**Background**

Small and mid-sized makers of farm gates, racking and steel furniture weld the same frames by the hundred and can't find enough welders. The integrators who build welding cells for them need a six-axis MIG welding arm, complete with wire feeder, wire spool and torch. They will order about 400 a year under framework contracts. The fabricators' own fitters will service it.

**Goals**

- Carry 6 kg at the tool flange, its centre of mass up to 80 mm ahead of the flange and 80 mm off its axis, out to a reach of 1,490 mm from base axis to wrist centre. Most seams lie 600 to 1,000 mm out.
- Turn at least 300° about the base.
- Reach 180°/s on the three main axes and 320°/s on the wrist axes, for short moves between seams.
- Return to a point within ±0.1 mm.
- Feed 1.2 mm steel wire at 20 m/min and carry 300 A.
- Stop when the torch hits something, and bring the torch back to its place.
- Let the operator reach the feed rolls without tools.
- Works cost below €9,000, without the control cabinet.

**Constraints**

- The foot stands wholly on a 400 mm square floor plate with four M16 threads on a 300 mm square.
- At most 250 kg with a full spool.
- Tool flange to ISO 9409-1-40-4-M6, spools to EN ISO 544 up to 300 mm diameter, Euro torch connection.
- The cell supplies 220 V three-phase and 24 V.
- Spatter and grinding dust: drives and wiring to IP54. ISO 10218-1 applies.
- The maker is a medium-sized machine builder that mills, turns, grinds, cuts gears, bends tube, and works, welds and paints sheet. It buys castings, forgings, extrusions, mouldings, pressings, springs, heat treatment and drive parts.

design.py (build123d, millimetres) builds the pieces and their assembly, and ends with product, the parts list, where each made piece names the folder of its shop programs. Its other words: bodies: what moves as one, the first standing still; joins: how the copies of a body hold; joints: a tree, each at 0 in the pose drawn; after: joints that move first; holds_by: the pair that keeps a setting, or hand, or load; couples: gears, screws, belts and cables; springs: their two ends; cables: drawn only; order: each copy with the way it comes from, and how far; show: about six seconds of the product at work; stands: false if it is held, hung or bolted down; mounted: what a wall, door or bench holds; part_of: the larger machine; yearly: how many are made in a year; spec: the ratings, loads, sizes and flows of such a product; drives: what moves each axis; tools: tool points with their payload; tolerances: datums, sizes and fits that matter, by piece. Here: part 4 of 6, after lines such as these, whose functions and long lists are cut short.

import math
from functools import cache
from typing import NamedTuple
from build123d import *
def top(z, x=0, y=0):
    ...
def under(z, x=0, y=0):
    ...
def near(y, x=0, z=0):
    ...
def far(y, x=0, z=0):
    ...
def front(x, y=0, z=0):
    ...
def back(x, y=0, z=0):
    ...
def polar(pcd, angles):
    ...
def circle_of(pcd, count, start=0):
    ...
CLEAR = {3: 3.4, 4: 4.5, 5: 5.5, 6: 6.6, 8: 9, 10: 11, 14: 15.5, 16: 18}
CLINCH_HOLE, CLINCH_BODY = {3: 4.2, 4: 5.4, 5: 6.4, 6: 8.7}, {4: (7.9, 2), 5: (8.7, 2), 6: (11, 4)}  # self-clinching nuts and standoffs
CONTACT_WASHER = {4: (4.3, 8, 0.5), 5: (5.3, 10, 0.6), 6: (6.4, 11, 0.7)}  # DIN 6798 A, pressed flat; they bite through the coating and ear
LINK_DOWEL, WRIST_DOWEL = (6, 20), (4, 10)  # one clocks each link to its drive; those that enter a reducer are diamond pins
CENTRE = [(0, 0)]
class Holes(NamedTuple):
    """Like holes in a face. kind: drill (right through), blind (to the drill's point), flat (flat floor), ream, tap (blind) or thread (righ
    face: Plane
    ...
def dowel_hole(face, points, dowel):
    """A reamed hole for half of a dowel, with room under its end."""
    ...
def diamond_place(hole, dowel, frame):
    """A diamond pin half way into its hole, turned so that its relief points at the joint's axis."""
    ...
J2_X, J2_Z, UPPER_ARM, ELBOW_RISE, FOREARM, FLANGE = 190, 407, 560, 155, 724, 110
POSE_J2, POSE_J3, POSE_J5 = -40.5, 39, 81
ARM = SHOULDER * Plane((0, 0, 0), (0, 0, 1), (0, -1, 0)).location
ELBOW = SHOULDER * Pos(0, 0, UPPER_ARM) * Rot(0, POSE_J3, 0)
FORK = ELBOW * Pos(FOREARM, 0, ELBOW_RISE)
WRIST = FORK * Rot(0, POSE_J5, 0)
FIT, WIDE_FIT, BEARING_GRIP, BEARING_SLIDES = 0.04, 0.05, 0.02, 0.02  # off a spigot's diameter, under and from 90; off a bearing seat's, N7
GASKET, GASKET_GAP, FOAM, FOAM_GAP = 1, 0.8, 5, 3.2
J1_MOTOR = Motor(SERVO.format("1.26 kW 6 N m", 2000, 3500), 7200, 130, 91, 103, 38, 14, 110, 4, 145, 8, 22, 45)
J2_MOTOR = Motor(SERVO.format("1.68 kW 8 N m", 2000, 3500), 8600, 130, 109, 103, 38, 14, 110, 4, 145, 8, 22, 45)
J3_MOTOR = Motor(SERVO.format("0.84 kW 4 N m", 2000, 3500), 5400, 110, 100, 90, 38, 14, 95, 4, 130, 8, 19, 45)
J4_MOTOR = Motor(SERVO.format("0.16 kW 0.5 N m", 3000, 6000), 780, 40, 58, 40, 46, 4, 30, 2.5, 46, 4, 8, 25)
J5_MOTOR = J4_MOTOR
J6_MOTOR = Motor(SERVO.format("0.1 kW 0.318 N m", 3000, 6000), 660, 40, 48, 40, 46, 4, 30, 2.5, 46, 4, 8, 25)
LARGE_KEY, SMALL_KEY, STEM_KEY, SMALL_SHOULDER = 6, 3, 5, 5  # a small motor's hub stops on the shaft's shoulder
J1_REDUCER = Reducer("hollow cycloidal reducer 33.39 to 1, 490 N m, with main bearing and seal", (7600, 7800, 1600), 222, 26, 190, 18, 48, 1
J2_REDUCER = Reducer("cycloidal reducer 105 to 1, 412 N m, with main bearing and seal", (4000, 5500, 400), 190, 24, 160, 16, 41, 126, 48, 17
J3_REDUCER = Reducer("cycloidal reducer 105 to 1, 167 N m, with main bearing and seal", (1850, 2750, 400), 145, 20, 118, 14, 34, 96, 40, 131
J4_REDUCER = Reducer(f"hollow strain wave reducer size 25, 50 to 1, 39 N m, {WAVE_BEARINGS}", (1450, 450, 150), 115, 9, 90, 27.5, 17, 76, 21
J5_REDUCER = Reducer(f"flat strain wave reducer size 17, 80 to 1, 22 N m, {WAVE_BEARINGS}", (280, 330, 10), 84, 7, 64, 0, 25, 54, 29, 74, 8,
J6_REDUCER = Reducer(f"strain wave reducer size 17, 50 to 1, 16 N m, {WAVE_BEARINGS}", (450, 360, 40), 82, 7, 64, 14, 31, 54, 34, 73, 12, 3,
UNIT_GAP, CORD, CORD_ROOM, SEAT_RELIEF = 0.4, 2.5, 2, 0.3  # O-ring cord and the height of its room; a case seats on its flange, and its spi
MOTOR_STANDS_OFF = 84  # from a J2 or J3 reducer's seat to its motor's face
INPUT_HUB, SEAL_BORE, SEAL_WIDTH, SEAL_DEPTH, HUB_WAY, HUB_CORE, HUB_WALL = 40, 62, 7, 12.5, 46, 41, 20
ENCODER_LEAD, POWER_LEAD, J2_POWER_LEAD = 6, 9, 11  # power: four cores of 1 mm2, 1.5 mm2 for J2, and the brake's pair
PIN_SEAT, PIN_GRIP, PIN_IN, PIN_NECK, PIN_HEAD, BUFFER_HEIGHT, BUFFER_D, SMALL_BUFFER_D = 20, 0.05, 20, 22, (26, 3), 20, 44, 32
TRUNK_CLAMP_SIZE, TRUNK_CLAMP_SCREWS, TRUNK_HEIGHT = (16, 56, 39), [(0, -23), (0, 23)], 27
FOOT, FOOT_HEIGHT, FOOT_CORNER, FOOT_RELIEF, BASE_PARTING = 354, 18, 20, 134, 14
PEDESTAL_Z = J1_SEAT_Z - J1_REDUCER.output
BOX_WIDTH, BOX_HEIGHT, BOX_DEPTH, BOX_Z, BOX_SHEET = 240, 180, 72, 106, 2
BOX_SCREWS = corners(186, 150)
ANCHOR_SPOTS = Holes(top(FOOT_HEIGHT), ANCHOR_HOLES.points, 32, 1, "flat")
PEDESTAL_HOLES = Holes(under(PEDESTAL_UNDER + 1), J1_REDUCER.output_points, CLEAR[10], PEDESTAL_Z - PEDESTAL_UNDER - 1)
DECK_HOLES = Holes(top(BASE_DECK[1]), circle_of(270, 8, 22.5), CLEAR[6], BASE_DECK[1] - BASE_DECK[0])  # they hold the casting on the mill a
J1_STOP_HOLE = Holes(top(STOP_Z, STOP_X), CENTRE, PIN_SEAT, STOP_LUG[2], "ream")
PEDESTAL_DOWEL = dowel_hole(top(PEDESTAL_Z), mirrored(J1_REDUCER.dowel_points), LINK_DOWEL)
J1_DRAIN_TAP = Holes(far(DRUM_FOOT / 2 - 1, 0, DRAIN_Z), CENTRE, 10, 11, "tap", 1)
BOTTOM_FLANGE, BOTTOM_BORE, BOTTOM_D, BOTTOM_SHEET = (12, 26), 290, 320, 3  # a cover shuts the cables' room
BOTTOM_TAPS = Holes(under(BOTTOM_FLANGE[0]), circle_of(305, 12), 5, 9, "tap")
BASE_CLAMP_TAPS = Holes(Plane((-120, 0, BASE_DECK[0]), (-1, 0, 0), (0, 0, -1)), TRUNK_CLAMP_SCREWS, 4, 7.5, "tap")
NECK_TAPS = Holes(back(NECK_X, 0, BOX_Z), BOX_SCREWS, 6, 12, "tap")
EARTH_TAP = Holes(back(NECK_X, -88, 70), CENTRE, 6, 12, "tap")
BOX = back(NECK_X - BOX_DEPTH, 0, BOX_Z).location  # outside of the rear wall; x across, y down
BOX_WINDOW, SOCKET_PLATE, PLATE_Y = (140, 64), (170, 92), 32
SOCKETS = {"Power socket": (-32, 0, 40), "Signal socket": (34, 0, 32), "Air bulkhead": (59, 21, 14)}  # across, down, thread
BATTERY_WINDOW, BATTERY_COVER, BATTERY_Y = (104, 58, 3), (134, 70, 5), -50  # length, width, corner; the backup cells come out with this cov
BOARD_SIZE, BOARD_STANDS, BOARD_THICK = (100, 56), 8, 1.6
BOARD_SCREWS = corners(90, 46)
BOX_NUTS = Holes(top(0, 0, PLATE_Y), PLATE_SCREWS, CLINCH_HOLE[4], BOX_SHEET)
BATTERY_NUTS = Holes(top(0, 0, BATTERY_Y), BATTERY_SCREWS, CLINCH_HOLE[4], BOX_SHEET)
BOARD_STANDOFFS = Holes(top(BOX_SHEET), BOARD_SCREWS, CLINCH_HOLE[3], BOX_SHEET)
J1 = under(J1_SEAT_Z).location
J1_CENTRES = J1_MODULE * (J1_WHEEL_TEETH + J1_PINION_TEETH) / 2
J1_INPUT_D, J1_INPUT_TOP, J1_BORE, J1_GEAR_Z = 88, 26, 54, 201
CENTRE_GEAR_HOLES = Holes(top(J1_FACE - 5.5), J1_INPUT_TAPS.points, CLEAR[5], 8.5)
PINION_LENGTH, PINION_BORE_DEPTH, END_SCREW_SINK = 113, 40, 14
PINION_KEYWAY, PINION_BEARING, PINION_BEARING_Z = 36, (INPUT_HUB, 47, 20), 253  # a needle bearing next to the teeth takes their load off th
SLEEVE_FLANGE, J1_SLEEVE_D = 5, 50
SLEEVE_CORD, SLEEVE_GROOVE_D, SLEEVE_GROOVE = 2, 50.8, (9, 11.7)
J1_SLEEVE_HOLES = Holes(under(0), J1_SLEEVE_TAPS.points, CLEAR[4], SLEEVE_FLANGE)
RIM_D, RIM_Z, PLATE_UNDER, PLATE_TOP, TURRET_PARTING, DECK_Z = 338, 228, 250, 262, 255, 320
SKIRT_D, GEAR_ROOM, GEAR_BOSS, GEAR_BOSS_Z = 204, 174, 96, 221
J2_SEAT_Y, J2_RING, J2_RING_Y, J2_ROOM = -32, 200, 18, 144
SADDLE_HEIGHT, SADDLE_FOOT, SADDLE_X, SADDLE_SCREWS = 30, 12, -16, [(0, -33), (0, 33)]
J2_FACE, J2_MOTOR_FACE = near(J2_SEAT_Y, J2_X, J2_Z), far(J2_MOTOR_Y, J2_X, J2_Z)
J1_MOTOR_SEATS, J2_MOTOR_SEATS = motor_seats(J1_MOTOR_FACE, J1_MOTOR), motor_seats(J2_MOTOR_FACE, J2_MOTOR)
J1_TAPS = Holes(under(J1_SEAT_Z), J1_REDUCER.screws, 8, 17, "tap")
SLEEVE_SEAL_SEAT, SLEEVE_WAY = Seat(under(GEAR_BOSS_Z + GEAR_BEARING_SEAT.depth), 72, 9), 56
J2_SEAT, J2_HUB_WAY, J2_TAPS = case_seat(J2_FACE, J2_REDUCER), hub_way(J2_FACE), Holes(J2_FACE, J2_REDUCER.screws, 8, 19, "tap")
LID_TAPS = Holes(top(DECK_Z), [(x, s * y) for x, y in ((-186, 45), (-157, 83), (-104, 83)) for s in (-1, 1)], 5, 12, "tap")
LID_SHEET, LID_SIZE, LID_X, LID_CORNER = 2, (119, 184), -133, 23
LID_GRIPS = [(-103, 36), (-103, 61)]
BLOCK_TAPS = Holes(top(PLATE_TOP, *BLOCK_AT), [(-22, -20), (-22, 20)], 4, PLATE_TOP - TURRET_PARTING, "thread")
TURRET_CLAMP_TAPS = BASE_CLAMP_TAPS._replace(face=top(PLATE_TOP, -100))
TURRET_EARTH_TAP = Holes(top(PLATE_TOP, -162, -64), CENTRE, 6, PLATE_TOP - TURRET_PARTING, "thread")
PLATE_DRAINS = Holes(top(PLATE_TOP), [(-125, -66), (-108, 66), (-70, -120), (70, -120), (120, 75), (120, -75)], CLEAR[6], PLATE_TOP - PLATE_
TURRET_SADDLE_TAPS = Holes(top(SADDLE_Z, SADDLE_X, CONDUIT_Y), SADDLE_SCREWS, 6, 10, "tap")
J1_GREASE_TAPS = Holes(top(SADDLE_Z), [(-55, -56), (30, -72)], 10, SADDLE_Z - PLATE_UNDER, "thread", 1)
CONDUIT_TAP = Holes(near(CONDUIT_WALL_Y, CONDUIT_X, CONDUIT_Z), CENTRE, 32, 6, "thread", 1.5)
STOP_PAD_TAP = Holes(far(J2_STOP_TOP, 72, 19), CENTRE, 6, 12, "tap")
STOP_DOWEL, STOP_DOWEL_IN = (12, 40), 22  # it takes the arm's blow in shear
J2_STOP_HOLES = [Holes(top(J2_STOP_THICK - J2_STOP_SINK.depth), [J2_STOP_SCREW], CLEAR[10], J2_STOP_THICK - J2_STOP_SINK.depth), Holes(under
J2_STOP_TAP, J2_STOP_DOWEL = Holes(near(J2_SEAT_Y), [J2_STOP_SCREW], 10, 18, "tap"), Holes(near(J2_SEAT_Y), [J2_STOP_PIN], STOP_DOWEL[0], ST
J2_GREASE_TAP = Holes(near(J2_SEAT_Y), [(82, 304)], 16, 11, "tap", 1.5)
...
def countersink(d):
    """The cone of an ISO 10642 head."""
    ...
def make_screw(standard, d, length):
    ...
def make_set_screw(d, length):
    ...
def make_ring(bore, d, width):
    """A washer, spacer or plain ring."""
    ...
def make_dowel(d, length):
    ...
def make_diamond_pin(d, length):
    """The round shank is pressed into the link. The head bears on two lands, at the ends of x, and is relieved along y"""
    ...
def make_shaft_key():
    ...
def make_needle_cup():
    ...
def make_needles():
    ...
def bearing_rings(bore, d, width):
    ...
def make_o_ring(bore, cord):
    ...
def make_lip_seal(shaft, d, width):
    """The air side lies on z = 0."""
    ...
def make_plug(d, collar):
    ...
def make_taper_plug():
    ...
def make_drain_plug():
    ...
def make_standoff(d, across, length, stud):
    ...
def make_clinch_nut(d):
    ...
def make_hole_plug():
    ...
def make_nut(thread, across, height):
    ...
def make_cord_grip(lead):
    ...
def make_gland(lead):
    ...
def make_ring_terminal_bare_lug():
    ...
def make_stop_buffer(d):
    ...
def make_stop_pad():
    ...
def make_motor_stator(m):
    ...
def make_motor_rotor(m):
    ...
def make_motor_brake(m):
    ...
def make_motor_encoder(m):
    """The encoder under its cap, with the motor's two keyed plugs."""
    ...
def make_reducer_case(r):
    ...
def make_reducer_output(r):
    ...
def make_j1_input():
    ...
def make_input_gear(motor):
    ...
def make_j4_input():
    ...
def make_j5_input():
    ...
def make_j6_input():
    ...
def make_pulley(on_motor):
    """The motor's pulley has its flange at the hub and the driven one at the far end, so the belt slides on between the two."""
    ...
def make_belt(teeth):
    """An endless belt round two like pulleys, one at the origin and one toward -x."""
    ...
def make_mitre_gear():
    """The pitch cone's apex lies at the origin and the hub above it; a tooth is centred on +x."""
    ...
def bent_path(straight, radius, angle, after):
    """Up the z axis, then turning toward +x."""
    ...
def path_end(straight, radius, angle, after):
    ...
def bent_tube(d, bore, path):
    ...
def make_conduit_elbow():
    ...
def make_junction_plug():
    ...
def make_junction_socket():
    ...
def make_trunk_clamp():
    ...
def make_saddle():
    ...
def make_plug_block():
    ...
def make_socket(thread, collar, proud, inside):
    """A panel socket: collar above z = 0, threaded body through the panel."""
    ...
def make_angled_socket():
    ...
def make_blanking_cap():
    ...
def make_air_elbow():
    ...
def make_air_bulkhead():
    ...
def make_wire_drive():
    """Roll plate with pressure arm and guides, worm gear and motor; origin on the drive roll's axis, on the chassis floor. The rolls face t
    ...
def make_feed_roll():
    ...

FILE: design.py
def make_hinge_leaf(side):
    """The pin lies along x; the fixed leaf, at side -1, has the longer barrel and the pin."""
    half, split_at, clear = HINGE_SIZE / 2, HINGE_SIZE / 8, HINGE_BARREL / 2 + 0.3
    x0, x1 = (-half, split_at) if side < 0 else (split_at + 0.2, half)
    pin = front(0, 0, HINGE_BARREL / 2)
    with BuildPart() as leaf:
        pad(HINGE_SIZE, half - clear, 2, 0, HINGE_LEAF, points=[(0, side * (half + clear) / 2)])
        pad(x1 - x0, clear + 2, 0, 0, HINGE_LEAF, points=[((x0 + x1) / 2, side * (clear + 2) / 2)])
        rod(HINGE_BARREL, x0, x1, pin)
        rod(HINGE_PIN + FIT * (side > 0), -half, half, pin, mode=Mode.SUBTRACT if side > 0 else Mode.ADD)
        for x in (-HINGE_PITCH / 2, HINGE_PITCH / 2):
            face = top(HINGE_LEAF, x, side * HINGE_PITCH / 2)
            turned(countersink(4), face=face, mode=Mode.SUBTRACT)
            machine(Holes(face, CENTRE, CLEAR[4], HINGE_LEAF))
    return leaf.part


def make_latch_housing():
    with BuildPart() as housing:
        turned([(LATCH_THREAD, -LATCH_BODY), (LATCH_THREAD, 0), (21, 0), (21, 2), (19, 3)], [(10.1, -LATCH_BODY), (10.1, 3)])
    return housing.part


def make_latch_knob():
    with BuildPart() as knob:
        turned([(10, -LATCH_BODY - 0.1), (10, 3.1), (19, 3.1), (19, 7)])
        pad(7, 32, 3, 7, 21, taper=4)
        pad(LATCH_SQUARE, LATCH_SQUARE, 0, -LATCH_BODY - CAM_THICK, -LATCH_BODY)
        machine(LATCH_TAP)
    return knob.part


def make_latch_cam():
    """Cranked, so that its tip lies behind the chassis's tab."""
    root, tip, crank = -LATCH_BODY - 0.1, -HOOD_SHEET - CHASSIS_SHEET, 13
    section = [(-7, root), (crank, root), (crank, tip), (CAM_LENGTH, tip), (CAM_LENGTH, tip - CAM_THICK), (crank + CAM_THICK, tip - CAM_THICK), (crank + CAM_THICK, root - CAM_THICK), (-7, root - CAM_THICK)]
    with BuildPart() as cam:
        prism(outline(section), -7, 7, front(0))
        pad(LATCH_SQUARE, LATCH_SQUARE, 0, root - CAM_THICK, root, mode=Mode.SUBTRACT)
    return cam.part


def make_gas_valve():
    """z points out through the rear wall."""
    with BuildPart() as valve:
        turned([(8, -52), (8, -40), (22, -40), (22, -CHASSIS_SHEET), (10, -CHASSIS_SHEET), (10, 20)], [(4, -52), (4, 20)])
        pad(26, 28, 4, 8, 42, near(0, 0, -22))
    return valve.part


def make_wire_inlet():
    with BuildPart() as inlet:
        turned([(12, -12), (12, 0), (16, 0), (16, 3), (11, 3), (11, 17), (9, 19)], [(4, -12), (4, 19)])
    return inlet.part


def make_current_plug():
    with BuildPart() as housing:
        turned([(24, -14), (24, 0), (32, 0), (32, 4), (22, 5), (20, 19)], [(13, -14), *CURRENT_COLLAR, (13, 19)])
    return housing.part


def make_current_pin():
    with BuildPart() as pin:
        turned([(13, -28), *CURRENT_COLLAR, (13, 35), (11, 36)])
    return pin.part


def make_euro_socket():
    """z points out through the front wall; the guide tube reaches back to the rolls."""
    reach = FEEDER_LENGTH / 2 - ROLL_X - 55
    with BuildPart() as socket:
        turned([(10, -reach), (10, -EURO_BODY), (EURO_HOLE, -EURO_BODY), (EURO_HOLE, 0), (44, 0), (44, 6), (33, 6), (33, 18)], [(2, -reach), (2, 18)])
    return socket.part


def make_euro_plug():
    with BuildPart() as plug:
        turned([(47, 7), (49, 8), (49, 24), (40, 27), (34, 27), (34, 31)])
        rod(3, 8, 23, points=circle_of(50, 16), mode=Mode.SUBTRACT)
        hexagon(34, 31, EURO_PLUG_LENGTH, edge_of(Plane.XY, 0, 0, 90))
        pad(24, 24, 2, 33, 87, points=[(-14, 9)])
        machine(Holes(back(-17, -8, 61), CENTRE, 7, 3))
        turned([(33, 7), (33, 18), (5, 18), (5, EURO_PLUG_LENGTH)], mode=Mode.SUBTRACT)
    return plug.part


@cache
def make_collar():
    with BuildPart() as collar:
        turned([(40, 0), (41, 1), (40, 16), (34, COLLAR_LENGTH)], [(5, 0), (5, COLLAR_LENGTH)])
    return collar.part


def make_cable_end(path):
    """The torch cable's end, inside its coiled bend guard."""
    line = bent_path(*path)
    with BuildPart() as end:
        bent_tube(20, 5, path)
        turns = int(line.length / 5)
        with BuildSketch(*[Plane(line @ ((k + 0.3) / turns), z_dir=line % ((k + 0.3) / turns)) for k in range(turns)]):
            Circle(12.5)
            Circle(9, mode=Mode.SUBTRACT)
        extrude(amount=2.4)
    return end.part


def make_spool():
    with BuildPart() as spool:
        turned([(SPOOL_D, 0), (SPOOL_D, 4), (150, 4), (150, SPOOL_WIDTH - 4), (SPOOL_D, SPOOL_WIDTH - 4), (SPOOL_D, SPOOL_WIDTH)], [(SPOOL_BORE, 0), (SPOOL_BORE, SPOOL_WIDTH)])
        turned([(142, 4), (142, SPOOL_WIDTH)], [(62, 4), (62, SPOOL_WIDTH)], mode=Mode.SUBTRACT)
        with BuildSketch() as panels:
            Circle(SPOOL_D / 2 - 4)
            Circle(56, mode=Mode.SUBTRACT)
            with PolarLocations(SPOOL_D / 4, 36):
                Rectangle(SPOOL_D / 2, 2.5, mode=Mode.SUBTRACT)
        extrude(panels.sketch, 2, dir=(0, 0, 1), mode=Mode.SUBTRACT)
        rod(DRIVE_PIN[0] + 1, 0, 4, points=[(DRIVE_PIN_R, 0)], mode=Mode.SUBTRACT)
    return spool.part


def make_spool_hub():
    start, (thread_d, thread_z) = LINING_Z + LINING[2], HUB_THREAD
    with BuildPart() as hub:
        turned([(104, start), (104, SPOOL_START), (SPOOL_HUB_D, SPOOL_START), (SPOOL_HUB_D, thread_z), (thread_d, thread_z), (thread_d, HUB_END - 1.5), (thread_d - 3, HUB_END)],
               [(HUB_JOURNAL + 2, start), (HUB_JOURNAL, start + 1), (HUB_JOURNAL, HUB_SHOULDER), (BRAKE_WASHER[0] + 2, HUB_SHOULDER), (BRAKE_WASHER[0] + 2, HUB_END)])
        d, length = DRIVE_PIN
        turned([(d, 0), (d, length - 1.5), (d - 3, length)], face=top(SPOOL_START, DRIVE_PIN_R))
    return hub.part


def make_knob():
    with BuildPart() as knob:
        turned([(84, 0), (84, 4), (72, 5), (72, 14), (68, 16)], [(HUB_THREAD[0], 0), (HUB_THREAD[0], 16)])
        rod(14, 6, 16, points=circle_of(78, 8), mode=Mode.SUBTRACT)
    return knob.part


def make_sensor_housing():
    z0, z1 = SENSOR_Z
    with BuildPart() as housing:
        seams = [point for z in (z1 - 19.5, z1 - 12.5) for point in ((SENSOR_D, z - 0.5), (SENSOR_D - 1.5, z), (SENSOR_D, z + 0.5))]
        turned([(SENSOR_D, z0), *seams, (SENSOR_D, z1 - 2), (SENSOR_D - 4, z1)],
               [(ADAPTER_SPIGOT, z0), (ADAPTER_SPIGOT, ADAPTER_TOP + 1), (20, ADAPTER_TOP + 1), (20, ADAPTER_TOP + 4), (ADAPTER_SPIGOT, ADAPTER_TOP + 4), (ADAPTER_SPIGOT, z1 - 8), (40, z1 - 8), (30, z1)])
        rod(12, z0, z1 - 20, points=polar(SENSOR_D + 8, [222]), mode=Mode.SUBTRACT)
        machine(*[h for side in SENSOR_SIDES for h in (Holes(side.offset(7), CENTRE, 7.5, 4), Holes(side.offset(3), CENTRE, CLEAR[4], 4))])
    return housing.part


def make_sensor_stem():
    """The piston that the spring seats, with the stem for the torch holder."""
    z1, shoulder, end = SENSOR_Z[1], HOLDER_U[0] - FLANGE, HOLDER_U[1] - FLANGE - 1
    with BuildPart() as stem:
        turned([(ADAPTER_SPIGOT - 1, z1 - 18), (ADAPTER_SPIGOT - 1, z1 - 8), (39.5, z1 - 8), (29.5, z1), (42, z1 + 0.5), (42, z1 + 3), (19, z1 + 9), (19, shoulder), (STEM_D, shoulder), (STEM_D, end)])
        key(STEM_D, STEM_KEY, 20, (shoulder + end) / 2)
        machine(STEM_END_TAP)
    return stem.part


def make_sensor_switch():
    with BuildPart() as switch:
        pad(24, 25, 3, SENSOR_Z[0], 52, points=[(0, 42.5)])
        rod(SENSOR_D, *SENSOR_Z, mode=Mode.SUBTRACT)
    return switch.part


def make_torch_handle():
    with BuildPart() as handle:
        turned([(CLAMP_BORE - FIT, -24), (CLAMP_BORE - FIT, 20), (30, 20), (30, 36), (42, 36), (42, 60), (41, HANDLE_LENGTH)])
        hexagon(31, 20, 36)
        turned([(NECK_D, -24), (NECK_D, 0), (5, 0), (5, HANDLE_LENGTH)], mode=Mode.SUBTRACT)
        machine(dowel_hole(back(-CLAMP_BORE / 2, 0, CLAMP_DOWEL_Z), CENTRE, WRIST_DOWEL))
    return handle.part


def make_torch_neck():
    with BuildPart() as neck:
        bent_tube(NECK_D, 5, (NECK_VERTEX - NECK_END, NECK_RADIUS, NECK_BEND, 0.5))
        turned([(NECK_D, 0), (21, 1), (21, 6), (14, 6), (14, 30)], [(5, 0), (5, 30)], Plane(path_end(NECK_VERTEX - NECK_END, NECK_RADIUS, NECK_BEND, 0)))
    return neck.part


def make_contact_tip():
    """The gas diffuser with the contact tip in it."""
    with BuildPart() as tip:
        turned([(14, 30), (13, 52), (8, 54), (8, 80), (5, 85)], [(5, 30), (5, 50), (1.4, 52), (1.4, 85)])
        rod(2.5, -8, 8, front(0, 0, 44), mode=Mode.SUBTRACT)
    return tip.part


def make_nozzle():
    with BuildPart() as nozzle:
        turned([(23, 15), (23, 42), (22, 43), (23, 44), (23, 73), (17, 87)], [(14, 15), (14, 30), (19, 30), (19, 72), (14, 87)])
    return nozzle.part


# ================================================================ where the drives and fittings stand
J2, J3, J5 = J2_FACE.location, ELBOW * J3_FACE.location, FORK * near(FORK_FLOOR + J5_REDUCER.flange).location
J2_OUTPUT, J3_OUTPUT = ARM * Pos(0, 0, -J2_SEAT_Y), ARM * Pos(UPPER_ARM, 0, -J3_SEAT_Y)
J5_OUTPUT = WRIST * near(FORK_FLOOR + J5_REDUCER.flange).location
J1_SERVO = under(DECK_Z, 0, J1_CENTRES).location
J2_SERVO, J3_SERVO = J2 * Location((0, 0, -MOTOR_STANDS_OFF), (0, 0, 90)), J3 * Pos(0, 0, -MOTOR_STANDS_OFF)
J4_SERVO = CASE * Location((0, -J4_CENTRES, 0), (0, 0, -90))
J5_SERVO, J6_SERVO = FORK * J5_MOTOR_FACE.location, FORK * J6_MOTOR_FACE.location
CENTRE_GEAR, J1_SLEEVE = Pos(0, 0, J1_GEAR_Z), Pos(0, 0, PEDESTAL_Z - SLEEVE_FLANGE)
J1_ROTOR = J1_SERVO * Rot(0, 0, 90)
J1_PINION = J1_ROTOR * under(J1_MOTOR.shaft_length - PINION_BORE_DEPTH + PINION_LENGTH).location
GEAR_BEARING = Pos(0, 0, GEAR_BOSS_Z + 1)
J5_SIDE, J6_SIDE = FORK * far(FORK_FLOOR).location, FORK * near(-FORK_FLOOR).location
J4_ROTOR, J5_ROTOR, J6_ROTOR = J4_SERVO * Rot(0, 0, 180 - 180 / J4_PINION_TEETH), *[servo * Rot(0, 0, 180 / PULLEY_TEETH) for servo in (J5_SERVO, J6_SERVO)]
CROSS_SHAFT = TRUNNION * Location((0, 0, -CROSS_SHAFT_START), (0, 0, 180 / MITRE_TEETH))
PULLEYS = [shaft * Pos(0, 0, PULLEY_STANDS) for shaft in (J5_ROTOR, J5_SIDE, J6_ROTOR, J6_SIDE * Rot(0, 0, 180 / MITRE_TEETH - POSE_J5))]
J4_WHEEL, J4_PINION = CASE * Pos(0, 0, J4_WHEEL_Z), J4_ROTOR * Pos(0, 0, J4_PINION_Z)
BELT = Pos(0, 0, PULLEY_STANDS + PULLEY_HUB + PULLEY_FLANGE + PULLEY_FACE / 2)
MITRES = [WRIST * near(0).location * Rot(0, 0, 180 / MITRE_TEETH), WRIST * front(0).location]
SHAFT_BEARINGS, CHEEK_BEARING = [TRUNNION, TRUNNION * Pos(0, 0, TRUNNION_LENGTH - 6)], TRUNNION * Pos(0, 0, TRUNNION_LENGTH - 9)
WRIST_SIDES, REAR = [FORK * near(-FORK_SIDE).location, FORK * far(FORK_SIDE).location], ELBOW * REAR_TAPS.face.location
ON_GASKET, SQUEEZED = Pos(0, 0, GASKET_GAP), Pos(0, 0, (GASKET_GAP - GASKET) / 2)
LID = Pos(0, 0, DECK_Z)
SADDLES = [TURRET_SADDLE_TAPS.face.location, *[ARM * taps.face.location for taps in ARM_SADDLE_TAPS]]
JUNCTION = ELBOW * JUNCTION_FACE.location
JUNCTION_PLUG = JUNCTION * Pos(0, 0, JUNCTION_SIZE[2])
ANGLED_SOCKET = JUNCTION * JUNCTION_SIDE_TAP.face.location * Rot(0, 0, PLUG_ELBOW_TURN)
CHEEK_PLUG = CHEEK_TAP.places(0, ELBOW)[0]

EARTH_LUGS = [EARTH_TAP.face.location * Rot(0, 0, -90), TURRET_EARTH_TAP.face.location * Rot(0, 0, 90)]
LEAD_GRIPS = [[LID * ON_GASKET * Pos(*at, LID_SHEET), place] for at, place in zip(LID_GRIPS, J3_LEAD_HOLES.places(0, ELBOW))]  # power, encoder
BOTTOM, TRUNK_CLAMPS = BOTTOM_TAPS.face.location, [taps.face.location for taps in (BASE_CLAMP_TAPS, TURRET_CLAMP_TAPS)]
PINION_NEEDLES, J2_BLOCK = Pos(0, J1_CENTRES, PINION_BEARING_Z), near(J2_SEAT_Y).location
STOP_PINS = [J1_STOP_HOLE.face.location, *[ARM * hole.face.location for hole in ARM_PIN_HOLES]]
TAPER_PLUGS = [*J1_DRAIN_TAP.places(), *CASE_GREASE_TAP.places(0, CASE), *WRIST_GREASE_TAP.places(0, WRIST)]
LINK_DOWELS = [diamond_place(hole, LINK_DOWEL, frame) for hole, frame in ((PEDESTAL_DOWEL, Location()), (ARM_DOWELS[0], ARM), (ARM_DOWELS[1], ARM))]
WRIST_DIAMONDS = [diamond_place(hole, WRIST_DOWEL, frame) for hole, frame in ((HUB_DOWELS[0], HUB), (WRIST_BODY_DOWEL, WRIST), (FLANGE_REAR_DOWEL, TOOL))]
WRIST_DOWELS = [hole.places(-WRIST_DOWEL[1] / 2, frame)[0] for hole, frame in ((HUB_DOWELS[1], HUB), (TUBE_DOWELS[1], TUBE), (CLAMP_DOWEL, WRIST))]
SHAFT_KEYS = [CROSS_SHAFT * slot.face.offset(-slot.depth).location for slot in CROSS_SHAFT_KEYWAYS]
HATCH = BOX * Pos(0, BATTERY_Y)
BOARD = HATCH * ON_GASKET * under(-BOARD_STANDS).location
PLATE = BOX * Pos(0, PLATE_Y)
BOX_SOCKETS = [PLATE * ON_GASKET * Pos(x, y, BOX_SHEET) for x, y, _ in SOCKETS.values()]
CONTROL_PORT, GAS_PORT, WIRE_PORT, CURRENT_PORT = (FEEDER * back(-FEEDER_LENGTH / 2, y, z).location for y, z, _ in FEEDER_PORTS.values())
EURO = FEEDER * front(FEEDER_LENGTH / 2, 0, WIRE_Z).location
WIRE_DRIVE, FEED_ROLL = FEEDER * Pos(ROLL_X, 0, CHASSIS_SHEET), FEEDER * far(0, ROLL_X, WIRE_Z - ROLL_D / 2).location
DOOR = FEEDER * DOOR_FACE.location
HINGES, LATCH = [DOOR * Pos(x, 0) for x in HINGE_X], DOOR * Pos(0, HINGE_Z - LATCH_Z)
FEEDER_END = EURO * Location((0, 0, EURO_PLUG_LENGTH + COLLAR_LENGTH), (0, 0, -58))
HANDLE_END = TORCH * Location((0, 0, HANDLE_LENGTH + COLLAR_LENGTH), (0, 0, 180))
TIP = TORCH * NOZZLE * Pos(0, 0, NECK_END)
REEL, SPRING = SPINDLE * Pos(0, 0, SPOOL_START), SPINDLE * Pos(0, 0, SPRING_Z)
COIL = TOOL * Plane(COIL_FROM, (1, 0, 0), Vector(COIL_TO) - Vector(COIL_FROM)).location


def o_ring_at(frame, r):
    return frame * Pos(0, 0, CORD_ROOM / 2 - SEAT_RELIEF - r.spigot)


def behind(port, sheet):
    return port * under(-sheet).location


def clinch_nuts(d, frame, *groups):
    return [behind(place, holes.depth) * make_clinch_nut(d) for holes in groups for place in holes.places(0, frame)]


# ================================================================ screws
class Screws(NamedTuple):
    body: str
    d: int
    length: int
    places: list
    finish: str = "blackened steel"
    standard: str = "ISO4762"


ORANGE, BLACK, GREY, ZINC = "#dc6e28 paint", "#141416 paint", "#303235 paint", "zinc steel"
# Screws and set screws go in with threadlocker, the earth screws on lock washers; plugs, fittings and metal-to-metal flanges get liquid sealant
SCREWS = {
    "Anchor screw": Screws("base", 16, FOOT_HEIGHT + 3 - ANCHOR_SPOTS.depth, ANCHOR_SPOTS.places(3 - ANCHOR_SPOTS.depth)),
    "J1 carrier screw": Screws("base", 10, 40, PEDESTAL_HOLES.places()),
    "J1 sleeve screw": Screws("base", 4, 12, J1_SLEEVE_HOLES.places(0, J1_SLEEVE)),
    "Bottom screw": Screws("base", 5, 10, BOTTOM_TAPS.places(GASKET_GAP + BOTTOM_SHEET), ZINC, "ISO7380"),
    "Base clamp screw": Screws("base", 4, 45, BASE_CLAMP_TAPS.places(TRUNK_CLAMP_SIZE[2])),
    "Turret clamp screw": Screws("turret", 4, 45, TURRET_CLAMP_TAPS.places(TRUNK_CLAMP_SIZE[2])),
    "Base earth screw": Screws("base", 6, 12, EARTH_TAP.places(EARTH_STACK), ZINC),
    "Turret earth screw": Screws("turret", 6, 10, TURRET_EARTH_TAP.places(EARTH_STACK), ZINC),
    "Box screw": Screws("base", 6, 10, Holes(top(0), BOX_SCREWS, 6, 0).places(CONTACT_WASHER[6][2], BOX), standard="ISO7380"),
    "Socket plate screw": Screws("base", 4, 8, BOX_NUTS.places(GASKET_GAP + BOX_SHEET + CONTACT_WASHER[4][2], BOX), standard="ISO7380"),
    "Battery cover screw": Screws("base", 4, 8, BATTERY_NUTS.places(GASKET_GAP + BOX_SHEET + CONTACT_WASHER[4][2], BOX), standard="ISO7380"),
    "Board screw": Screws("base", 3, 6, Holes(top(BOARD_THICK), BOARD_SCREWS, 3, 0).places(0, BOARD), ZINC, "ISO7380"),
    "J1 case screw": Screws("turret", 8, 40, J1_TAPS.places(J1_REDUCER.flange)),
    "Centre gear screw": Screws("J1 input", 5, 16, CENTRE_GEAR_HOLES.places(0, CENTRE_GEAR)),
    "J1 end screw": Screws("J1 rotor", 6, 70, [J1_PINION * under(END_SCREW_SINK).location]),
    "J1 motor screw": Screws("turret", 8, 30, J1_MOTOR_SEATS[2].places(J1_MOTOR.flange)),
    "Block screw": Screws("turret", 4, 10, BLOCK_TAPS.places(4)),
    "Lid screw": Screws("turret", 5, 12, LID_TAPS.places(GASKET_GAP + LID_SHEET + CONTACT_WASHER[5][2]), ORANGE),
    "Turret saddle screw": Screws("turret", 6, 20, TURRET_SADDLE_TAPS.places(SADDLE_FOOT)),
    "J2 case screw": Screws("turret", 8, 40, J2_TAPS.places(J2_REDUCER.flange)),
    "J2 stop screw": Screws("turret", 10, 35, J2_STOP_TAP.places(J2_STOP_HOLES[0].depth)),
    "J2 end screw": Screws("J2 rotor", 6, 35, [J2 * Pos(0, 0, -END_SCREW_SINK)]),
    "J2 motor screw": Screws("turret", 8, 30, J2_MOTOR_SEATS[2].places(J2_MOTOR.flange)),
    "Stand screw": Screws("turret", 8, 20, SPOOL_TAPS.places(STAND_SHEET + GUIDE_SHEET)),
    "Spindle screw": Screws("turret", 10, 25, [SPOOL * Pos(*STAND_SCREWS[0])]),
    "Guide arm screw": Screws("turret", 8, 16, [SPOOL * Pos(*STAND_SCREWS[1])], ZINC),
    "Brake screw": Screws("turret", 8, 25, [SPRING * Pos(0, 0, SPRING_FITTED + SPRING_WASHER[2])], ZINC),
    "J2 output screw": Screws("upper arm", 14, 40, ARM_HOLES[0].places(0, ARM), ORANGE),
    "J3 output screw": Screws("upper arm", 10, 30, ARM_HOLES[1].places(0, ARM), ORANGE),
    "Arm saddle screw": Screws("upper arm", 6, 20, [place for taps in ARM_SADDLE_TAPS for place in taps.places(SADDLE_FOOT, ARM)]),
    "J3 case screw": Screws("elbow", 6, 35, J3_TAPS.places(J3_REDUCER.flange, ELBOW)),
    "J3 end screw": Screws("J3 rotor", 6, 35, [J3 * Pos(0, 0, -END_SCREW_SINK)]),
    "J3 motor screw": Screws("elbow", 8, 30, J3_MOTOR_SEATS[2].places(J3_MOTOR.flange, ELBOW)),
    "Gear case screw": Screws("elbow", 5, 65, CASE_HOLES.places(0, CASE)),
    "J4 case screw": Screws("elbow", 4, 16, J4_TAPS.places(J4_REDUCER.flange, CASE)),
    "J4 wheel screw": Screws("J4 input", 3, 12, J4_WHEEL_HOLES.places(0, J4_WHEEL)),
    "J4 motor screw": Screws("elbow", 4, 10, J4_MOTOR_TAPS.places(J4_MOTOR.flange, CASE)),
    "Rear cover screw": Screws("elbow", 5, 16, REAR_TAPS.places(GASKET_GAP + REAR_COVER_EAR, ELBOW)),
    "Junction screw": Screws("elbow", 5, 12, JUNCTION_TAPS.places(JUNCTION_EAR, ELBOW), ORANGE, "ISO7380"),
    "Junction plug screw": Screws("elbow", 4, 10, JUNCTION_TOP_TAPS.places(JUNCTION_PLUG_PLATE[2], JUNCTION)),
    "Zero plate screw": Screws("elbow", 3, 6, ZERO_TAPS.places(BOX_SHEET, ELBOW), ZINC, "ISO7380"),
    "Post screw": Screws("elbow", 6, 30, POST_TAPS.places(CARRIER_Z - POST_Z + BRACKET_SHEET, ELBOW)),
    "Near skirt screw": Screws("elbow", 5, 10, CARRIER_NUTS[0].places(SKIRT_PLAY + BRACKET_SHEET, ELBOW), ZINC),
    "Far skirt screw": Screws("elbow", 5, 10, CARRIER_NUTS[1].places(SKIRT_PLAY + BRACKET_SHEET, ELBOW), ZINC),
    "Feeder screw": Screws("elbow", 6, 16, FEEDER_NUTS.places(FEEDER_Z - BRACKET_Z + CHASSIS_SHEET, ELBOW), ZINC),
    "Wire drive screw": Screws("elbow", 5, 10, DRIVE_HOLES.places(0, FEEDER), ZINC, "ISO7380"),
    "Near hood screw": Screws("elbow", 4, 6, HOOD_NUTS[0].places(HOOD_SHEET, FEEDER), standard="ISO7380"),
    "Far hood screw": Screws("elbow", 4, 6, HOOD_NUTS[1].places(HOOD_SHEET, FEEDER), standard="ISO7380"),
    "Hood hinge screw": Screws("elbow", 4, 10, HINGE_NUTS[0].places(HINGE_LEAF, FEEDER), standard="ISO10642"),
    "Door hinge screw": Screws("door", 4, 10, HINGE_NUTS[1].places(HINGE_LEAF, FEEDER), standard="ISO10642"),
    "Latch screw": Screws("latch", 4, 6, LATCH_TAP.places(0.1, LATCH), ZINC, "ISO7380"),
    "Hub screw": Screws("forearm", 4, 16, HUB_HOLES.places(0, HUB)),
    "Tube rear screw": Screws("forearm", 5, 25, HUB_TAPS.places(TUBE_REAR_HOLES.depth, HUB), ORANGE),
    "Tube front screw": Screws("forearm", 5, 20, FORK_TAPS.places(TUBE_FRONT_FLANGE, FORK), ORANGE),
    "J5 case screw": Screws("forearm", 4, 16, J5_TAPS.places(J5_REDUCER.flange, FORK)),
    "J5 motor screw": Screws("forearm", 4, 8, Holes(under(-J5_MOTOR.flange), [(x, -y) for x, y in J5_MOTOR.screws], 4, 0).places(0, J5_SERVO)),
    "J6 motor screw": Screws("forearm", 4, 8, Holes(under(-J6_MOTOR.flange), [(x, -y) for x, y in J6_MOTOR.screws], 4, 0).places(0, J6_SERVO)),
    "J5 plate screw": Screws("forearm", 4, 12, BAY_TAPS[1].places(MOTOR_PLATE[2], FORK)),
    "J6 plate screw": Screws("forearm", 4, 12, BAY_TAPS[0].places(MOTOR_PLATE[2], FORK)),
    "Near cover screw": Screws("forearm", 4, 16, COVER_TAPS[0].places(GASKET_GAP + COVER_EAR, FORK)),
    "Far cover screw": Screws("forearm", 4, 16, COVER_TAPS[1].places(GASKET_GAP + COVER_EAR, FORK)),
    "J5 output screw": Screws("wrist", 5, 16, Holes(near(WRIST_WALL_Y), J5_REDUCER.output_points, 5, 0).places(0, WRIST)),
    "Trunnion screw": Screws("wrist", 4, 16, TRUNNION_HOLES.places(0, TRUNNION)),
    "J6 case screw": Screws("wrist", 3, 16, J6_TAPS.places(J6_REDUCER.flange, WRIST)),
    "Flange screw": Screws("tool", 3, 16, FLANGE_HOLES.places(0, TOOL)),
    "Adapter screw": Screws("tool", 6, 20, ADAPTER_HOLES.places(0, TOOL)),
    "Sensor screw": Screws("tool", 4, 10, [taps.places(3, TOOL)[0] for taps in ADAPTER_TAPS]),
    "Stem end screw": Screws("tool", 8, 16, STEM_END_TAP.places(5, TOOL), ZINC),
    "Stem screw": Screws("tool", 6, 20, STEM_HOLE.places(0, WRIST), ZINC),
    "Cap screw": Screws("tool", 4, 20, CAP_HOLES.places(0, TORCH), ZINC),
}
SET_SCREWS = [tap.places(SET_SCREW_PROUD, hub)[0] for tap, hubs in ((PULLEY_TAP, PULLEYS), (MITRE_TAP, MITRES), (J4_PINION_TAP, [J4_PINION])) for hub in hubs]


def screws(name):
    s = SCREWS[name]
    return [place * make_screw(s.standard, s.d, s.length) for place in s.places]


def contact_washers(name):
    s = SCREWS[name]
    return [behind(place, 0) * make_ring(*CONTACT_WASHER[s.d]) for place in s.places]


if __name__ == "__main__":
    gear_rings, cheek_rings, shaft_rings = bearing_rings(60, 78, 10), bearing_rings(55, 68, 7), bearing_rings(10, 22, 6)
    fixed_leaf, moving_leaf = make_hinge_leaf(-1), make_hinge_leaf(1)
    motor_plate, wrist_gasket, wrist_cover, post = make_motor_plate(), make_wrist_gasket(), make_wrist_cover(), make_post()
    assembly = Compound(children=[
        Location() * make_base(),  # Base-1
        *[place * make_ring(17, 30, 3) for place in ANCHOR_SPOTS.places(-ANCHOR_SPOTS.depth)],  # Anchor washer
        *[place * make_stop_pin() for place in STOP_PINS],  # Stop pin
        *[place * make_stop_buffer(BUFFER_D) for place in STOP_PINS[:2]],  # Stop buffer
        STOP_PINS[2] * make_stop_buffer(SMALL_BUFFER_D),  # Small stop buffer-1
        *[place * make_diamond_pin(*LINK_DOWEL) for place in LINK_DOWELS],  # Link dowel
        *[place * make_diamond_pin(*WRIST_DOWEL) for place in WRIST_DIAMONDS],  # Wrist diamond dowel
        *[place * make_dowel(*WRIST_DOWEL) for place in WRIST_DOWELS],  # Wrist dowel
        *[place * make_taper_plug() for place in TAPER_PLUGS],  # Taper plug
        *[place * make_trunk_clamp() for place in TRUNK_CLAMPS],  # Trunk clamp
        BOTTOM * SQUEEZED * make_bottom_gasket(),  # Bottom gasket-1
        BOTTOM * ON_GASKET * make_bottom_cover(),  # Bottom cover-1
        *[place * make_ring_terminal_bare_lug() for place in EARTH_LUGS],  # Earth lug

        *[place * Pos(0, 0, RING_TERMINAL_BARE_T) * make_ring(*LOCK_WASHER) for place in EARTH_LUGS],  # Lock washer
        *[place * make_standoff(6, 10, BOX_DEPTH - BOX_SHEET, 10) for place in NECK_TAPS.places()],  # Box standoff
        NECK_TAPS.face.location * make_box_gasket(),  # Box gasket-1
        BOX * make_connector_box(),  # Connector box-1
        *clinch_nuts(4, BOX, BOX_NUTS, BATTERY_NUTS),  # Box nut
        PLATE * SQUEEZED * make_plate_gasket(),  # Plate gasket-1
        PLATE * ON_GASKET * make_socket_plate(),  # Socket plate-1
        BOX_SOCKETS[0] * make_socket(40, 50, 4, 18),  # Power socket-1
        behind(BOX_SOCKETS[0], BOX_SHEET) * make_nut(40, 46, 5),  # Power socket nut-1
        BOX_SOCKETS[1] * make_socket(32, 42, 4, 18),  # Signal socket-1
        behind(BOX_SOCKETS[1], BOX_SHEET) * make_nut(32, 36, 5),  # Signal socket nut-1
        BOX_SOCKETS[2] * make_air_bulkhead(),  # Air bulkhead-1
        behind(BOX_SOCKETS[2], BOX_SHEET) * make_nut(14, 17, 4),  # Air bulkhead nut-1
        HATCH * SQUEEZED * make_battery_gasket(),  # Battery gasket-1
        HATCH * ON_GASKET * make_battery_cover(),  # Battery cover-1
        *[behind(place, 0) * make_ring(3, CLINCH_HOLE[3], BOX_SHEET + BOARD_STANDS) for place in BOARD_STANDOFFS.places(0, HATCH * ON_GASKET)],  # Board standoff
        BOARD * make_battery_board(),  # Battery board-1
        J1 * make_reducer_case(J1_REDUCER),  # J1 reducer case-1
        J1 * make_reducer_output(J1_REDUCER),  # J1 reducer carrier-1
        J1 * make_j1_input(),  # J1 reducer input-1
        o_ring_at(J1, J1_REDUCER) * make_o_ring(J1_REDUCER.body - 8, CORD),  # J1 O-ring-1
        J1_SLEEVE * make_j1_sleeve(),  # J1 sleeve-1
        J1_SLEEVE * Pos(0, 0, sum(SLEEVE_GROOVE) / 2) * make_o_ring(J1_SLEEVE_D, SLEEVE_CORD),  # Sleeve O-ring-1
        CENTRE_GEAR * make_centre_gear(),  # Centre gear-1
        GEAR_BEARING * gear_rings[0],  # Gear bearing inner-1
        GEAR_BEARING * gear_rings[1],  # Gear bearing outer-1
        SLEEVE_SEAL_SEAT.face.location * Pos(0, 0, -SLEEVE_SEAL_SEAT.depth) * make_lip_seal(J1_SLEEVE_D, 72, 8),  # J1 sleeve seal-1
        Location() * make_turret(),  # Turret-1
        *[place * make_hole_plug() for place in (*PLATE_DRAINS.places(), *DECK_HOLES.places())],  # Hole plug
        *[place * Pos(0, 0, SEAL_DEPTH - SEAL_WIDTH) * make_lip_seal(INPUT_HUB, SEAL_BORE, SEAL_WIDTH) for place in (J1_SERVO, J2_SERVO, J3_SERVO)],  # Motor seal
        J1_SERVO * make_motor_stator(J1_MOTOR),  # J1 motor stator-1
        J1_ROTOR * make_motor_rotor(J1_MOTOR),  # J1 motor rotor-1
        J1_SERVO * make_motor_brake(J1_MOTOR),  # J1 motor brake-1
        J1_SERVO * make_motor_encoder(J1_MOTOR),  # J1 motor encoder-1
        J1_PINION * make_j1_pinion(),  # J1 pinion-1
        PINION_NEEDLES * make_needle_cup(),  # Pinion bearing cup-1
        PINION_NEEDLES * make_needles(),  # Pinion bearing needles-1
        BLOCK_TAPS.face.location * make_plug_block(),  # Plug block-1
        LID * SQUEEZED * make_lid_gasket(),  # Lid gasket-1
        LID * ON_GASKET * make_turret_lid(),  # Turret lid-1
        J2_GLAND_TAPS.places()[0] * make_gland(ENCODER_LEAD),  # Gland-1
        J2_GLAND_TAPS.places()[1] * make_gland(J2_POWER_LEAD),  # Power gland-1
        *[place * make_cord_grip(POWER_LEAD) for place in LEAD_GRIPS[0]],  # Power cord grip
        *[place * make_cord_grip(ENCODER_LEAD) for place in LEAD_GRIPS[1]],  # Cord grip
        CONDUIT_TAP.face.location * make_conduit_elbow(),  # Conduit elbow-1
        *[place * make_saddle() for place in SADDLES],  # Conduit saddle
        *[place * make_plug(10, 14) for place in (*J1_GREASE_TAPS.places(), CHEEK_PLUG * Pos(0, 0, 1.5))],  # Grease plug
        ARM_GREASE_TAP.places(0, ARM)[0] * make_plug(10, 14),  # Arm grease plug-1
        DRAIN_TAP.places(0, ELBOW)[0] * make_drain_plug(),  # Drain plug-1
        J2_GREASE_TAP.places()[0] * make_plug(16, 21),  # Filler plug-1
        J2 * make_reducer_case(J2_REDUCER),  # J2 reducer case-1
        J2_OUTPUT * make_reducer_output(J2_REDUCER),  # J2 reducer carrier-1
        J2 * Rot(0, 0, 90) * make_input_gear(J2_MOTOR),  # J2 reducer input-1
        o_ring_at(J2, J2_REDUCER) * make_o_ring(J2_REDUCER.body - 8, CORD),  # J2 O-ring-1
        J2_SERVO * make_motor_stator(J2_MOTOR),  # J2 motor stator-1
        J2_SERVO * make_motor_rotor(J2_MOTOR),  # J2 motor rotor-1
        J2_SERVO * make_motor_brake(J2_MOTOR),  # J2 motor brake-1
        J2_SERVO * make_motor_encoder(J2_MOTOR),  # J2 motor encoder-1
        J2_BLOCK * make_j2_stop(),  # J2 stop-1
        STOP_PAD_TAP.places(0, J2_BLOCK)[0] * make_stop_pad(),  # Stop pad-1
        J2_STOP_DOWEL.places(-STOP_DOWEL_IN)[0] * make_dowel(*STOP_DOWEL),  # Stop dowel-1
        ARM * make_upper_arm(),  # Upper arm-1
        ELBOW * make_elbow_housing(),  # Elbow housing-1
        J3 * make_reducer_case(J3_REDUCER),  # J3 reducer case-1
        J3_OUTPUT * make_reducer_output(J3_REDUCER),  # J3 reducer carrier-1
        J3 * make_input_gear(J3_MOTOR),  # J3 reducer input-1
        o_ring_at(J3, J3_REDUCER) * make_o_ring(J3_REDUCER.body - 8, CORD),  # J3 O-ring-1
        J3_SERVO * make_motor_stator(J3_MOTOR),  # J3 motor stator-1
        J3_SERVO * make_motor_rotor(J3_MOTOR),  # J3 motor rotor-1
        J3_SERVO * make_motor_brake(J3_MOTOR),  # J3 motor brake-1
        J3_SERVO * make_motor_encoder(J3_MOTOR),  # J3 motor encoder-1
        REAR * SQUEEZED * make_rear_gasket(),  # Rear gasket-1
        REAR * ON_GASKET * make_rear_cover(),  # Rear cover-1
        JUNCTION * make_junction_box(),  # Junction box-1
        JUNCTION_PLUG * make_junction_plug(),  # Junction plug-1
        JUNCTION_PLUG * make_junction_socket(),  # Junction socket-1
        ANGLED_SOCKET * make_angled_socket(),  # Angled socket-1
        USER_TAP.places(0, ELBOW)[0] * make_blanking_cap(),  # Blanking cap-1
        AIR_TAP.places(0, ELBOW)[0] * make_air_elbow(),  # Air elbow-1
        CHEEK_PLUG * make_ring(10.2, 21, 1.5),  # Plug washer-1
        ELBOW * ZERO_TAPS.face.location * make_zero_plate(),  # Zero plate-1
        CASE * make_gear_case(),  # Gear case-1
        CASE * Pos(0, 0, 0.5) * make_lip_seal(J4_SLEEVE_D, 35, 7),  # J4 sleeve seal-1
        J4 * make_reducer_case(J4_REDUCER),  # J4 reducer case-1
        J4 * make_reducer_output(J4_REDUCER),  # J4 reducer output-1
        J4 * make_j4_input(),  # J4 reducer input-1
        J4_WHEEL * make_j4_wheel(),  # J4 wheel-1
        J4_PINION * make_j4_pinion(),  # J4 pinion-1
        J4_SERVO * make_motor_stator(J4_MOTOR),  # J4 motor stator-1
        J4_ROTOR * make_motor_rotor(J4_MOTOR),  # J4 motor rotor-1
        J4_SERVO * make_motor_brake(J4_MOTOR),  # J4 motor brake-1
        J4_SERVO * make_motor_encoder(J4_MOTOR),  # J4 motor encoder-1
        HUB * make_output_hub(),  # Output hub-1
        HUB * Pos(0, 0, HUB_THICK + 3 - J4_SLEEVE_LENGTH) * make_j4_sleeve(),  # J4 sleeve-1
        TUBE * make_forearm_tube(),  # Forearm tube-1
        FORK * make_wrist_fork(),  # Wrist fork-1
        *[side * SQUEEZED * wrist_gasket for side in WRIST_SIDES],  # Wrist gasket
        *[side * ON_GASKET * wrist_cover for side in WRIST_SIDES],  # Wrist cover
        *[place * motor_plate for place in (J5_SERVO, J6_SERVO)],  # Motor plate
        J5_SERVO * make_motor_stator(J5_MOTOR),  # J5 motor stator-1
        J5_ROTOR * make_motor_rotor(J5_MOTOR),  # J5 motor rotor-1
        J5_SERVO * make_motor_brake(J5_MOTOR),  # J5 motor brake-1
        J5_SERVO * make_motor_encoder(J5_MOTOR),  # J5 motor encoder-1
        J6_SERVO * make_motor_stator(J6_MOTOR),  # J6 motor stator-1
        J6_ROTOR * make_motor_rotor(J6_MOTOR),  # J6 motor rotor-1
        J6_SERVO * make_motor_brake(J6_MOTOR),  # J6 motor brake-1
        J6_SERVO * make_motor_encoder(J6_MOTOR),  # J6 motor encoder-1
        *[place * make_pulley(True) for place in PULLEYS[::2]],  # Motor pulley
        *[place * make_pulley(False) for place in PULLEYS[1::2]],  # Pulley
        J5_SIDE * BELT * make_belt(J5_BELT_TEETH),  # J5 belt-1
        J6_SIDE * BELT * make_belt(J6_BELT_TEETH),  # J6 belt-1
        J5 * make_reducer_case(J5_REDUCER),  # J5 reducer case-1
        J5_OUTPUT * make_reducer_output(J5_REDUCER),  # J5 reducer output-1
        J5 * make_j5_input(),  # J5 reducer input-1
        WRIST * make_wrist_body(),  # Wrist body-1
        TRUNNION * make_trunnion(),  # Trunnion-1
        CHEEK_BEARING * cheek_rings[0],  # Cheek bearing inner-1
        CHEEK_BEARING * cheek_rings[1],  # Cheek bearing outer-1
        *[place * shaft_rings[0] for place in SHAFT_BEARINGS],  # Shaft bearing inner
        *[place * shaft_rings[1] for place in SHAFT_BEARINGS],  # Shaft bearing outer
        CROSS_SHAFT * make_cross_shaft(),  # Cross shaft-1
        TRUNNION * under(14).location * make_lip_seal(*CROSS_SHAFT_SEAL),  # Cross shaft seal-1
        *[place * make_shaft_key() for place in SHAFT_KEYS],  # Shaft key
        *[place * make_mitre_gear() for place in MITRES],  # Mitre gear
        *[place * make_set_screw(4, SET_SCREW_LENGTH) for place in SET_SCREWS],  # Set screw
        J6 * make_reducer_case(J6_REDUCER),  # J6 reducer case-1
        J6 * make_reducer_output(J6_REDUCER),  # J6 reducer output-1
        J6 * make_j6_input(),  # J6 reducer input-1
        TOOL * make_tool_flange(),  # Tool flange-1
        FLANGE_DOWEL.places(-6, TOOL)[0] * make_dowel(6, 12),  # Flange dowel-1
        TOOL * make_sensor_adapter(),  # Sensor adapter-1
        TOOL * make_sensor_housing(),  # Sensor housing-1
        TOOL * make_sensor_stem(),  # Sensor stem-1
        TOOL * make_sensor_switch(),  # Sensor switch-1
        WRIST * make_torch_holder(),  # Torch holder-1
        STEM_END_TAP.places(1, TOOL)[0] * make_ring(8.4, 23, 4),  # Stem washer-1
        TORCH * make_torch_cap(),  # Torch cap-1
        TORCH * make_torch_handle(),  # Torch handle-1
        TORCH * Pos(0, 0, HANDLE_LENGTH) * make_collar(),  # Torch collar-1
        HANDLE_END * make_cable_end(HANDLE_GUARD),  # Torch guard-1
        TORCH * Rot(0, 180, 0) * make_torch_neck(),  # Torch neck-1
        TIP * Pos(0, 0, 6) * make_ring(14, 26, 9),  # Torch insulator-1
        TIP * make_contact_tip(),  # Contact tip-1
        TIP * make_nozzle(),  # Gas nozzle-1
        *[place * post for place in POST_TAPS.places(0, ELBOW)],  # Post
        ELBOW * make_feeder_carrier(),  # Feeder carrier-1
        *clinch_nuts(5, ELBOW, *CARRIER_NUTS),  # Carrier nut
        ELBOW * make_feeder_bracket(),  # Feeder bracket-1
        *clinch_nuts(6, ELBOW, FEEDER_NUTS),  # Bracket nut
        *[place * make_ring(6.4, 16, FEEDER_Z - BRACKET_Z) for place in FEEDER_NUTS.places(0, ELBOW)],  # Feeder foot
        FEEDER * make_feeder_chassis(),  # Feeder chassis-1
        *clinch_nuts(4, FEEDER, *HOOD_NUTS, *HINGE_NUTS),  # Hood nut
        FEEDER * make_feeder_hood(),  # Feeder hood-1
        FEEDER * make_feeder_door(),  # Feeder door-1
        *[place * fixed_leaf for place in HINGES],  # Fixed hinge leaf
        *[place * moving_leaf for place in HINGES],  # Moving hinge leaf
        LATCH * make_latch_housing(),  # Latch housing-1
        behind(LATCH, HOOD_SHEET) * make_nut(LATCH_THREAD, 19, 3),  # Latch nut-1
        LATCH * make_latch_knob(),  # Latch knob-1
        LATCH * make_latch_cam(),  # Latch cam-1
        WIRE_DRIVE * make_wire_drive(),  # Wire drive-1
        FEED_ROLL * make_feed_roll(),  # Feed roll-1
        CONTROL_PORT * make_socket(24, 33, 13, 14),  # Control socket-1
        behind(CONTROL_PORT, CHASSIS_SHEET) * make_nut(24, 29, 4),  # Control socket nut-1
        GAS_PORT * make_gas_valve(),  # Gas valve-1
        GAS_PORT * make_nut(10, 14, 4),  # Gas valve nut-1
        WIRE_PORT * make_wire_inlet(),  # Wire inlet-1
        behind(WIRE_PORT, CHASSIS_SHEET) * make_nut(12, 17, 5),  # Wire inlet nut-1
        CURRENT_PORT * make_current_plug(),  # Current plug-1
        CURRENT_PORT * make_current_pin(),  # Current pin-1
        behind(CURRENT_PORT, CHASSIS_SHEET) * make_nut(24, 30, 6),  # Current plug nut-1
        EURO * make_euro_socket(),  # Euro socket-1
        behind(EURO, CHASSIS_SHEET) * make_nut(EURO_HOLE, 36, 6),  # Euro socket nut-1
        EURO * make_euro_plug(),  # Euro plug-1
        EURO * Pos(0, 0, EURO_PLUG_LENGTH) * make_collar(),  # Plug collar-1
        FEEDER_END * make_cable_end(FEEDER_GUARD),  # Plug guard-1
        SPOOL * make_spool_stand(),  # Spool stand-1
        SPOOL * Pos(0, 0, -STAND_SHEET - GUIDE_SHEET) * make_guide_arm(),  # Guide arm-1
        SPINDLE * make_spool_spindle(),  # Spool spindle-1
        SPINDLE * Pos(0, 0, LINING_Z) * make_ring(*LINING),  # Brake lining-1
        SPINDLE * make_spool_hub(),  # Spool hub-1
        SPINDLE * Pos(0, 0, HUB_SHOULDER) * make_brake_washer(),  # Brake washer-1
        SPRING * make_brake_spring(),  # Brake spring-1
        SPRING * Pos(0, 0, SPRING_FITTED) * make_ring(*SPRING_WASHER),  # Spring washer-1
        REEL * make_spool(),  # Spool-1
        REEL * Pos(0, 0, 4) * make_ring(150, WOUND_D, SPOOL_WIDTH - 8),  # Spool wire-1
        REEL * Pos(0, 0, SPOOL_WIDTH) * make_spool_guard(),  # Spool guard-1
        REEL * Pos(0, 0, SPOOL_WIDTH + GUARD_SHEET) * make_knob(),  # Spool knob-1
        *contact_washers("Box screw"),  # Box washer
        *contact_washers("Socket plate screw"),  # Socket plate washer
        *contact_washers("Battery cover screw"),  # Battery cover washer
        *contact_washers("Lid screw"),  # Lid washer
        *screws("Anchor screw"),  # Anchor screw
        *screws("J1 carrier screw"),  # J1 carrier screw
        *screws("J1 sleeve screw"),  # J1 sleeve screw
        *screws("Bottom screw"),  # Bottom screw
        *screws("Base clamp screw"),  # Base clamp screw
        *screws("Turret clamp screw"),  # Turret clamp screw
        *screws("Base earth screw"),  # Base earth screw
        *screws("Turret earth screw"),  # Turret earth screw
        *screws("Box screw"),  # Box screw
        *screws("Socket plate screw"),  # Socket plate screw
        *screws("Battery cover screw"),  # Battery cover screw
        *screws("Board screw"),  # Board screw
        *screws("J1 case screw"),  # J1 case screw
        *screws("Centre gear screw"),  # Centre gear screw
        *screws("J1 end screw"),  # J1 end screw
        *screws("J1 motor screw"),  # J1 motor screw
        *screws("Block screw"),  # Block screw
        *screws("Lid screw"),  # Lid screw
        *screws("Turret saddle screw"),  # Turret saddle screw
        *screws("J2 case screw"),  # J2 case screw
        *screws("J2 stop screw"),  # J2 stop screw
        *screws("J2 end screw"),  # J2 end screw
        *screws("J2 motor screw"),  # J2 motor screw
        *screws("Stand screw"),  # Stand screw
        *screws("Spindle screw"),  # Spindle screw
        *screws("Guide arm screw"),  # Guide arm screw
        *screws("Brake screw"),  # Brake screw
        *screws("J2 output screw"),  # J2 output screw

        *screws("J3 output screw"),  # J3 output screw
        *screws("Arm saddle screw"),  # Arm saddle screw
        *screws("J3 case screw"),  # J3 case screw
        *screws("J3 end screw"),  # J3 end screw
        *screws("J3 motor screw"),  # J3 motor screw
        *screws("Gear case screw"),  # Gear case screw
        *screws("J4 case screw"),  # J4 case screw
        *screws("J4 wheel screw"),  # J4 wheel screw
        *screws("J4 motor screw"),  # J4 motor screw
        *screws("Rear cover screw"),  # Rear cover screw
        *screws("Junction screw"),  # Junction screw
        *screws("Junction plug screw"),  # Junction plug screw
        *screws("Zero plate screw"),  # Zero plate screw
        *screws("Post screw"),  # Post screw
        *screws("Near skirt screw"),  # Near skirt screw
        *screws("Far skirt screw"),  # Far skirt screw
        *screws("Feeder screw"),  # Feeder screw
        *screws("Wire drive screw"),  # Wire drive screw
        *screws("Near hood screw"),  # Near hood screw
        *screws("Far hood screw"),  # Far hood screw
        *screws("Hood hinge screw"),  # Hood hinge screw
        *screws("Door hinge screw"),  # Door hinge screw
        *screws("Latch screw"),  # Latch screw
        *screws("Hub screw"),  # Hub screw
        *screws("Tube rear screw"),  # Tube rear screw
        *screws("Tube front screw"),  # Tube front screw
        *screws("J5 case screw"),  # J5 case screw
        *screws("J5 motor screw"),  # J5 motor screw
        *screws("J6 motor screw"),  # J6 motor screw
        *screws("J5 plate screw"),  # J5 plate screw
        *screws("J6 plate screw"),  # J6 plate screw
        *screws("Near cover screw"),  # Near cover screw
        *screws("Far cover screw"),  # Far cover screw
        *screws("J5 output screw"),  # J5 output screw
        *screws("Trunnion screw"),  # Trunnion screw
        *screws("J6 case screw"),  # J6 case screw
        *screws("Flange screw"),  # Flange screw
        *screws("Adapter screw"),  # Adapter screw
        *screws("Sensor screw"),  # Sensor screw
        *screws("Stem end screw"),  # Stem end screw
        *screws("Stem screw"),  # Stem screw
        *screws("Cap screw"),  # Cap screw
    ])


# ================================================================ the product
def point(frame, x=0, y=0, z=0):
    return [round(v, 3) for v in (frame * Pos(x, y, z)).position]


def way(frame, x=0, y=0, z=1):
    return [round(v, 6) for v in ((frame * Pos(x, y, z)).position - frame.position).normalized()]


def copies(name, count=None):
    return [f"{name}-{k + 1}" for k in range(count or len(SCREWS[name].places))]


def made(material, finish=None):
    return {"material": material, **({"finish": finish} if finish else {})}


def bought(name, finish, material, grams=None, *threads, **more):
    listed = {"threads": [t for group in threads for t in group]} if threads else {}
    return {"bought": name, "finish": finish, "material": material, **({"grams": grams} if grams else {}), **listed, **more}


def close_positions(zone, pilot, *holes):
    """A round dowel goes in together with the pilot beside it, so both are held to one zone. pilot: its diameter, and its height above the first hole's face."""
    face, (d, height) = holes[0].face.location, pilot
    seat, skin = point(face, math.hypot(*holes[0].points[0]) + holes[0].d / 2 + 0.5), point(face, d / 2, 0, height)
    return {"datums": [seat, skin], "features": [{"at": skin, "position": zone}, *[{"at": point(hole.places(-hole.depth / 2)[0]), "size": "H7", "position": zone} for hole in holes]]}


def tapped(holes):
    return [{"male": False, "d": holes.d, "pitch": holes.pitch, "from": point(p), "to": point(p, z=-holes.depth)} for p in holes.places()]


def thread(male, d, pitch, z0, z1):
    return [{"male": male, "d": d, "pitch": pitch, "from": [0, 0, z0], "to": [0, 0, z1]}]
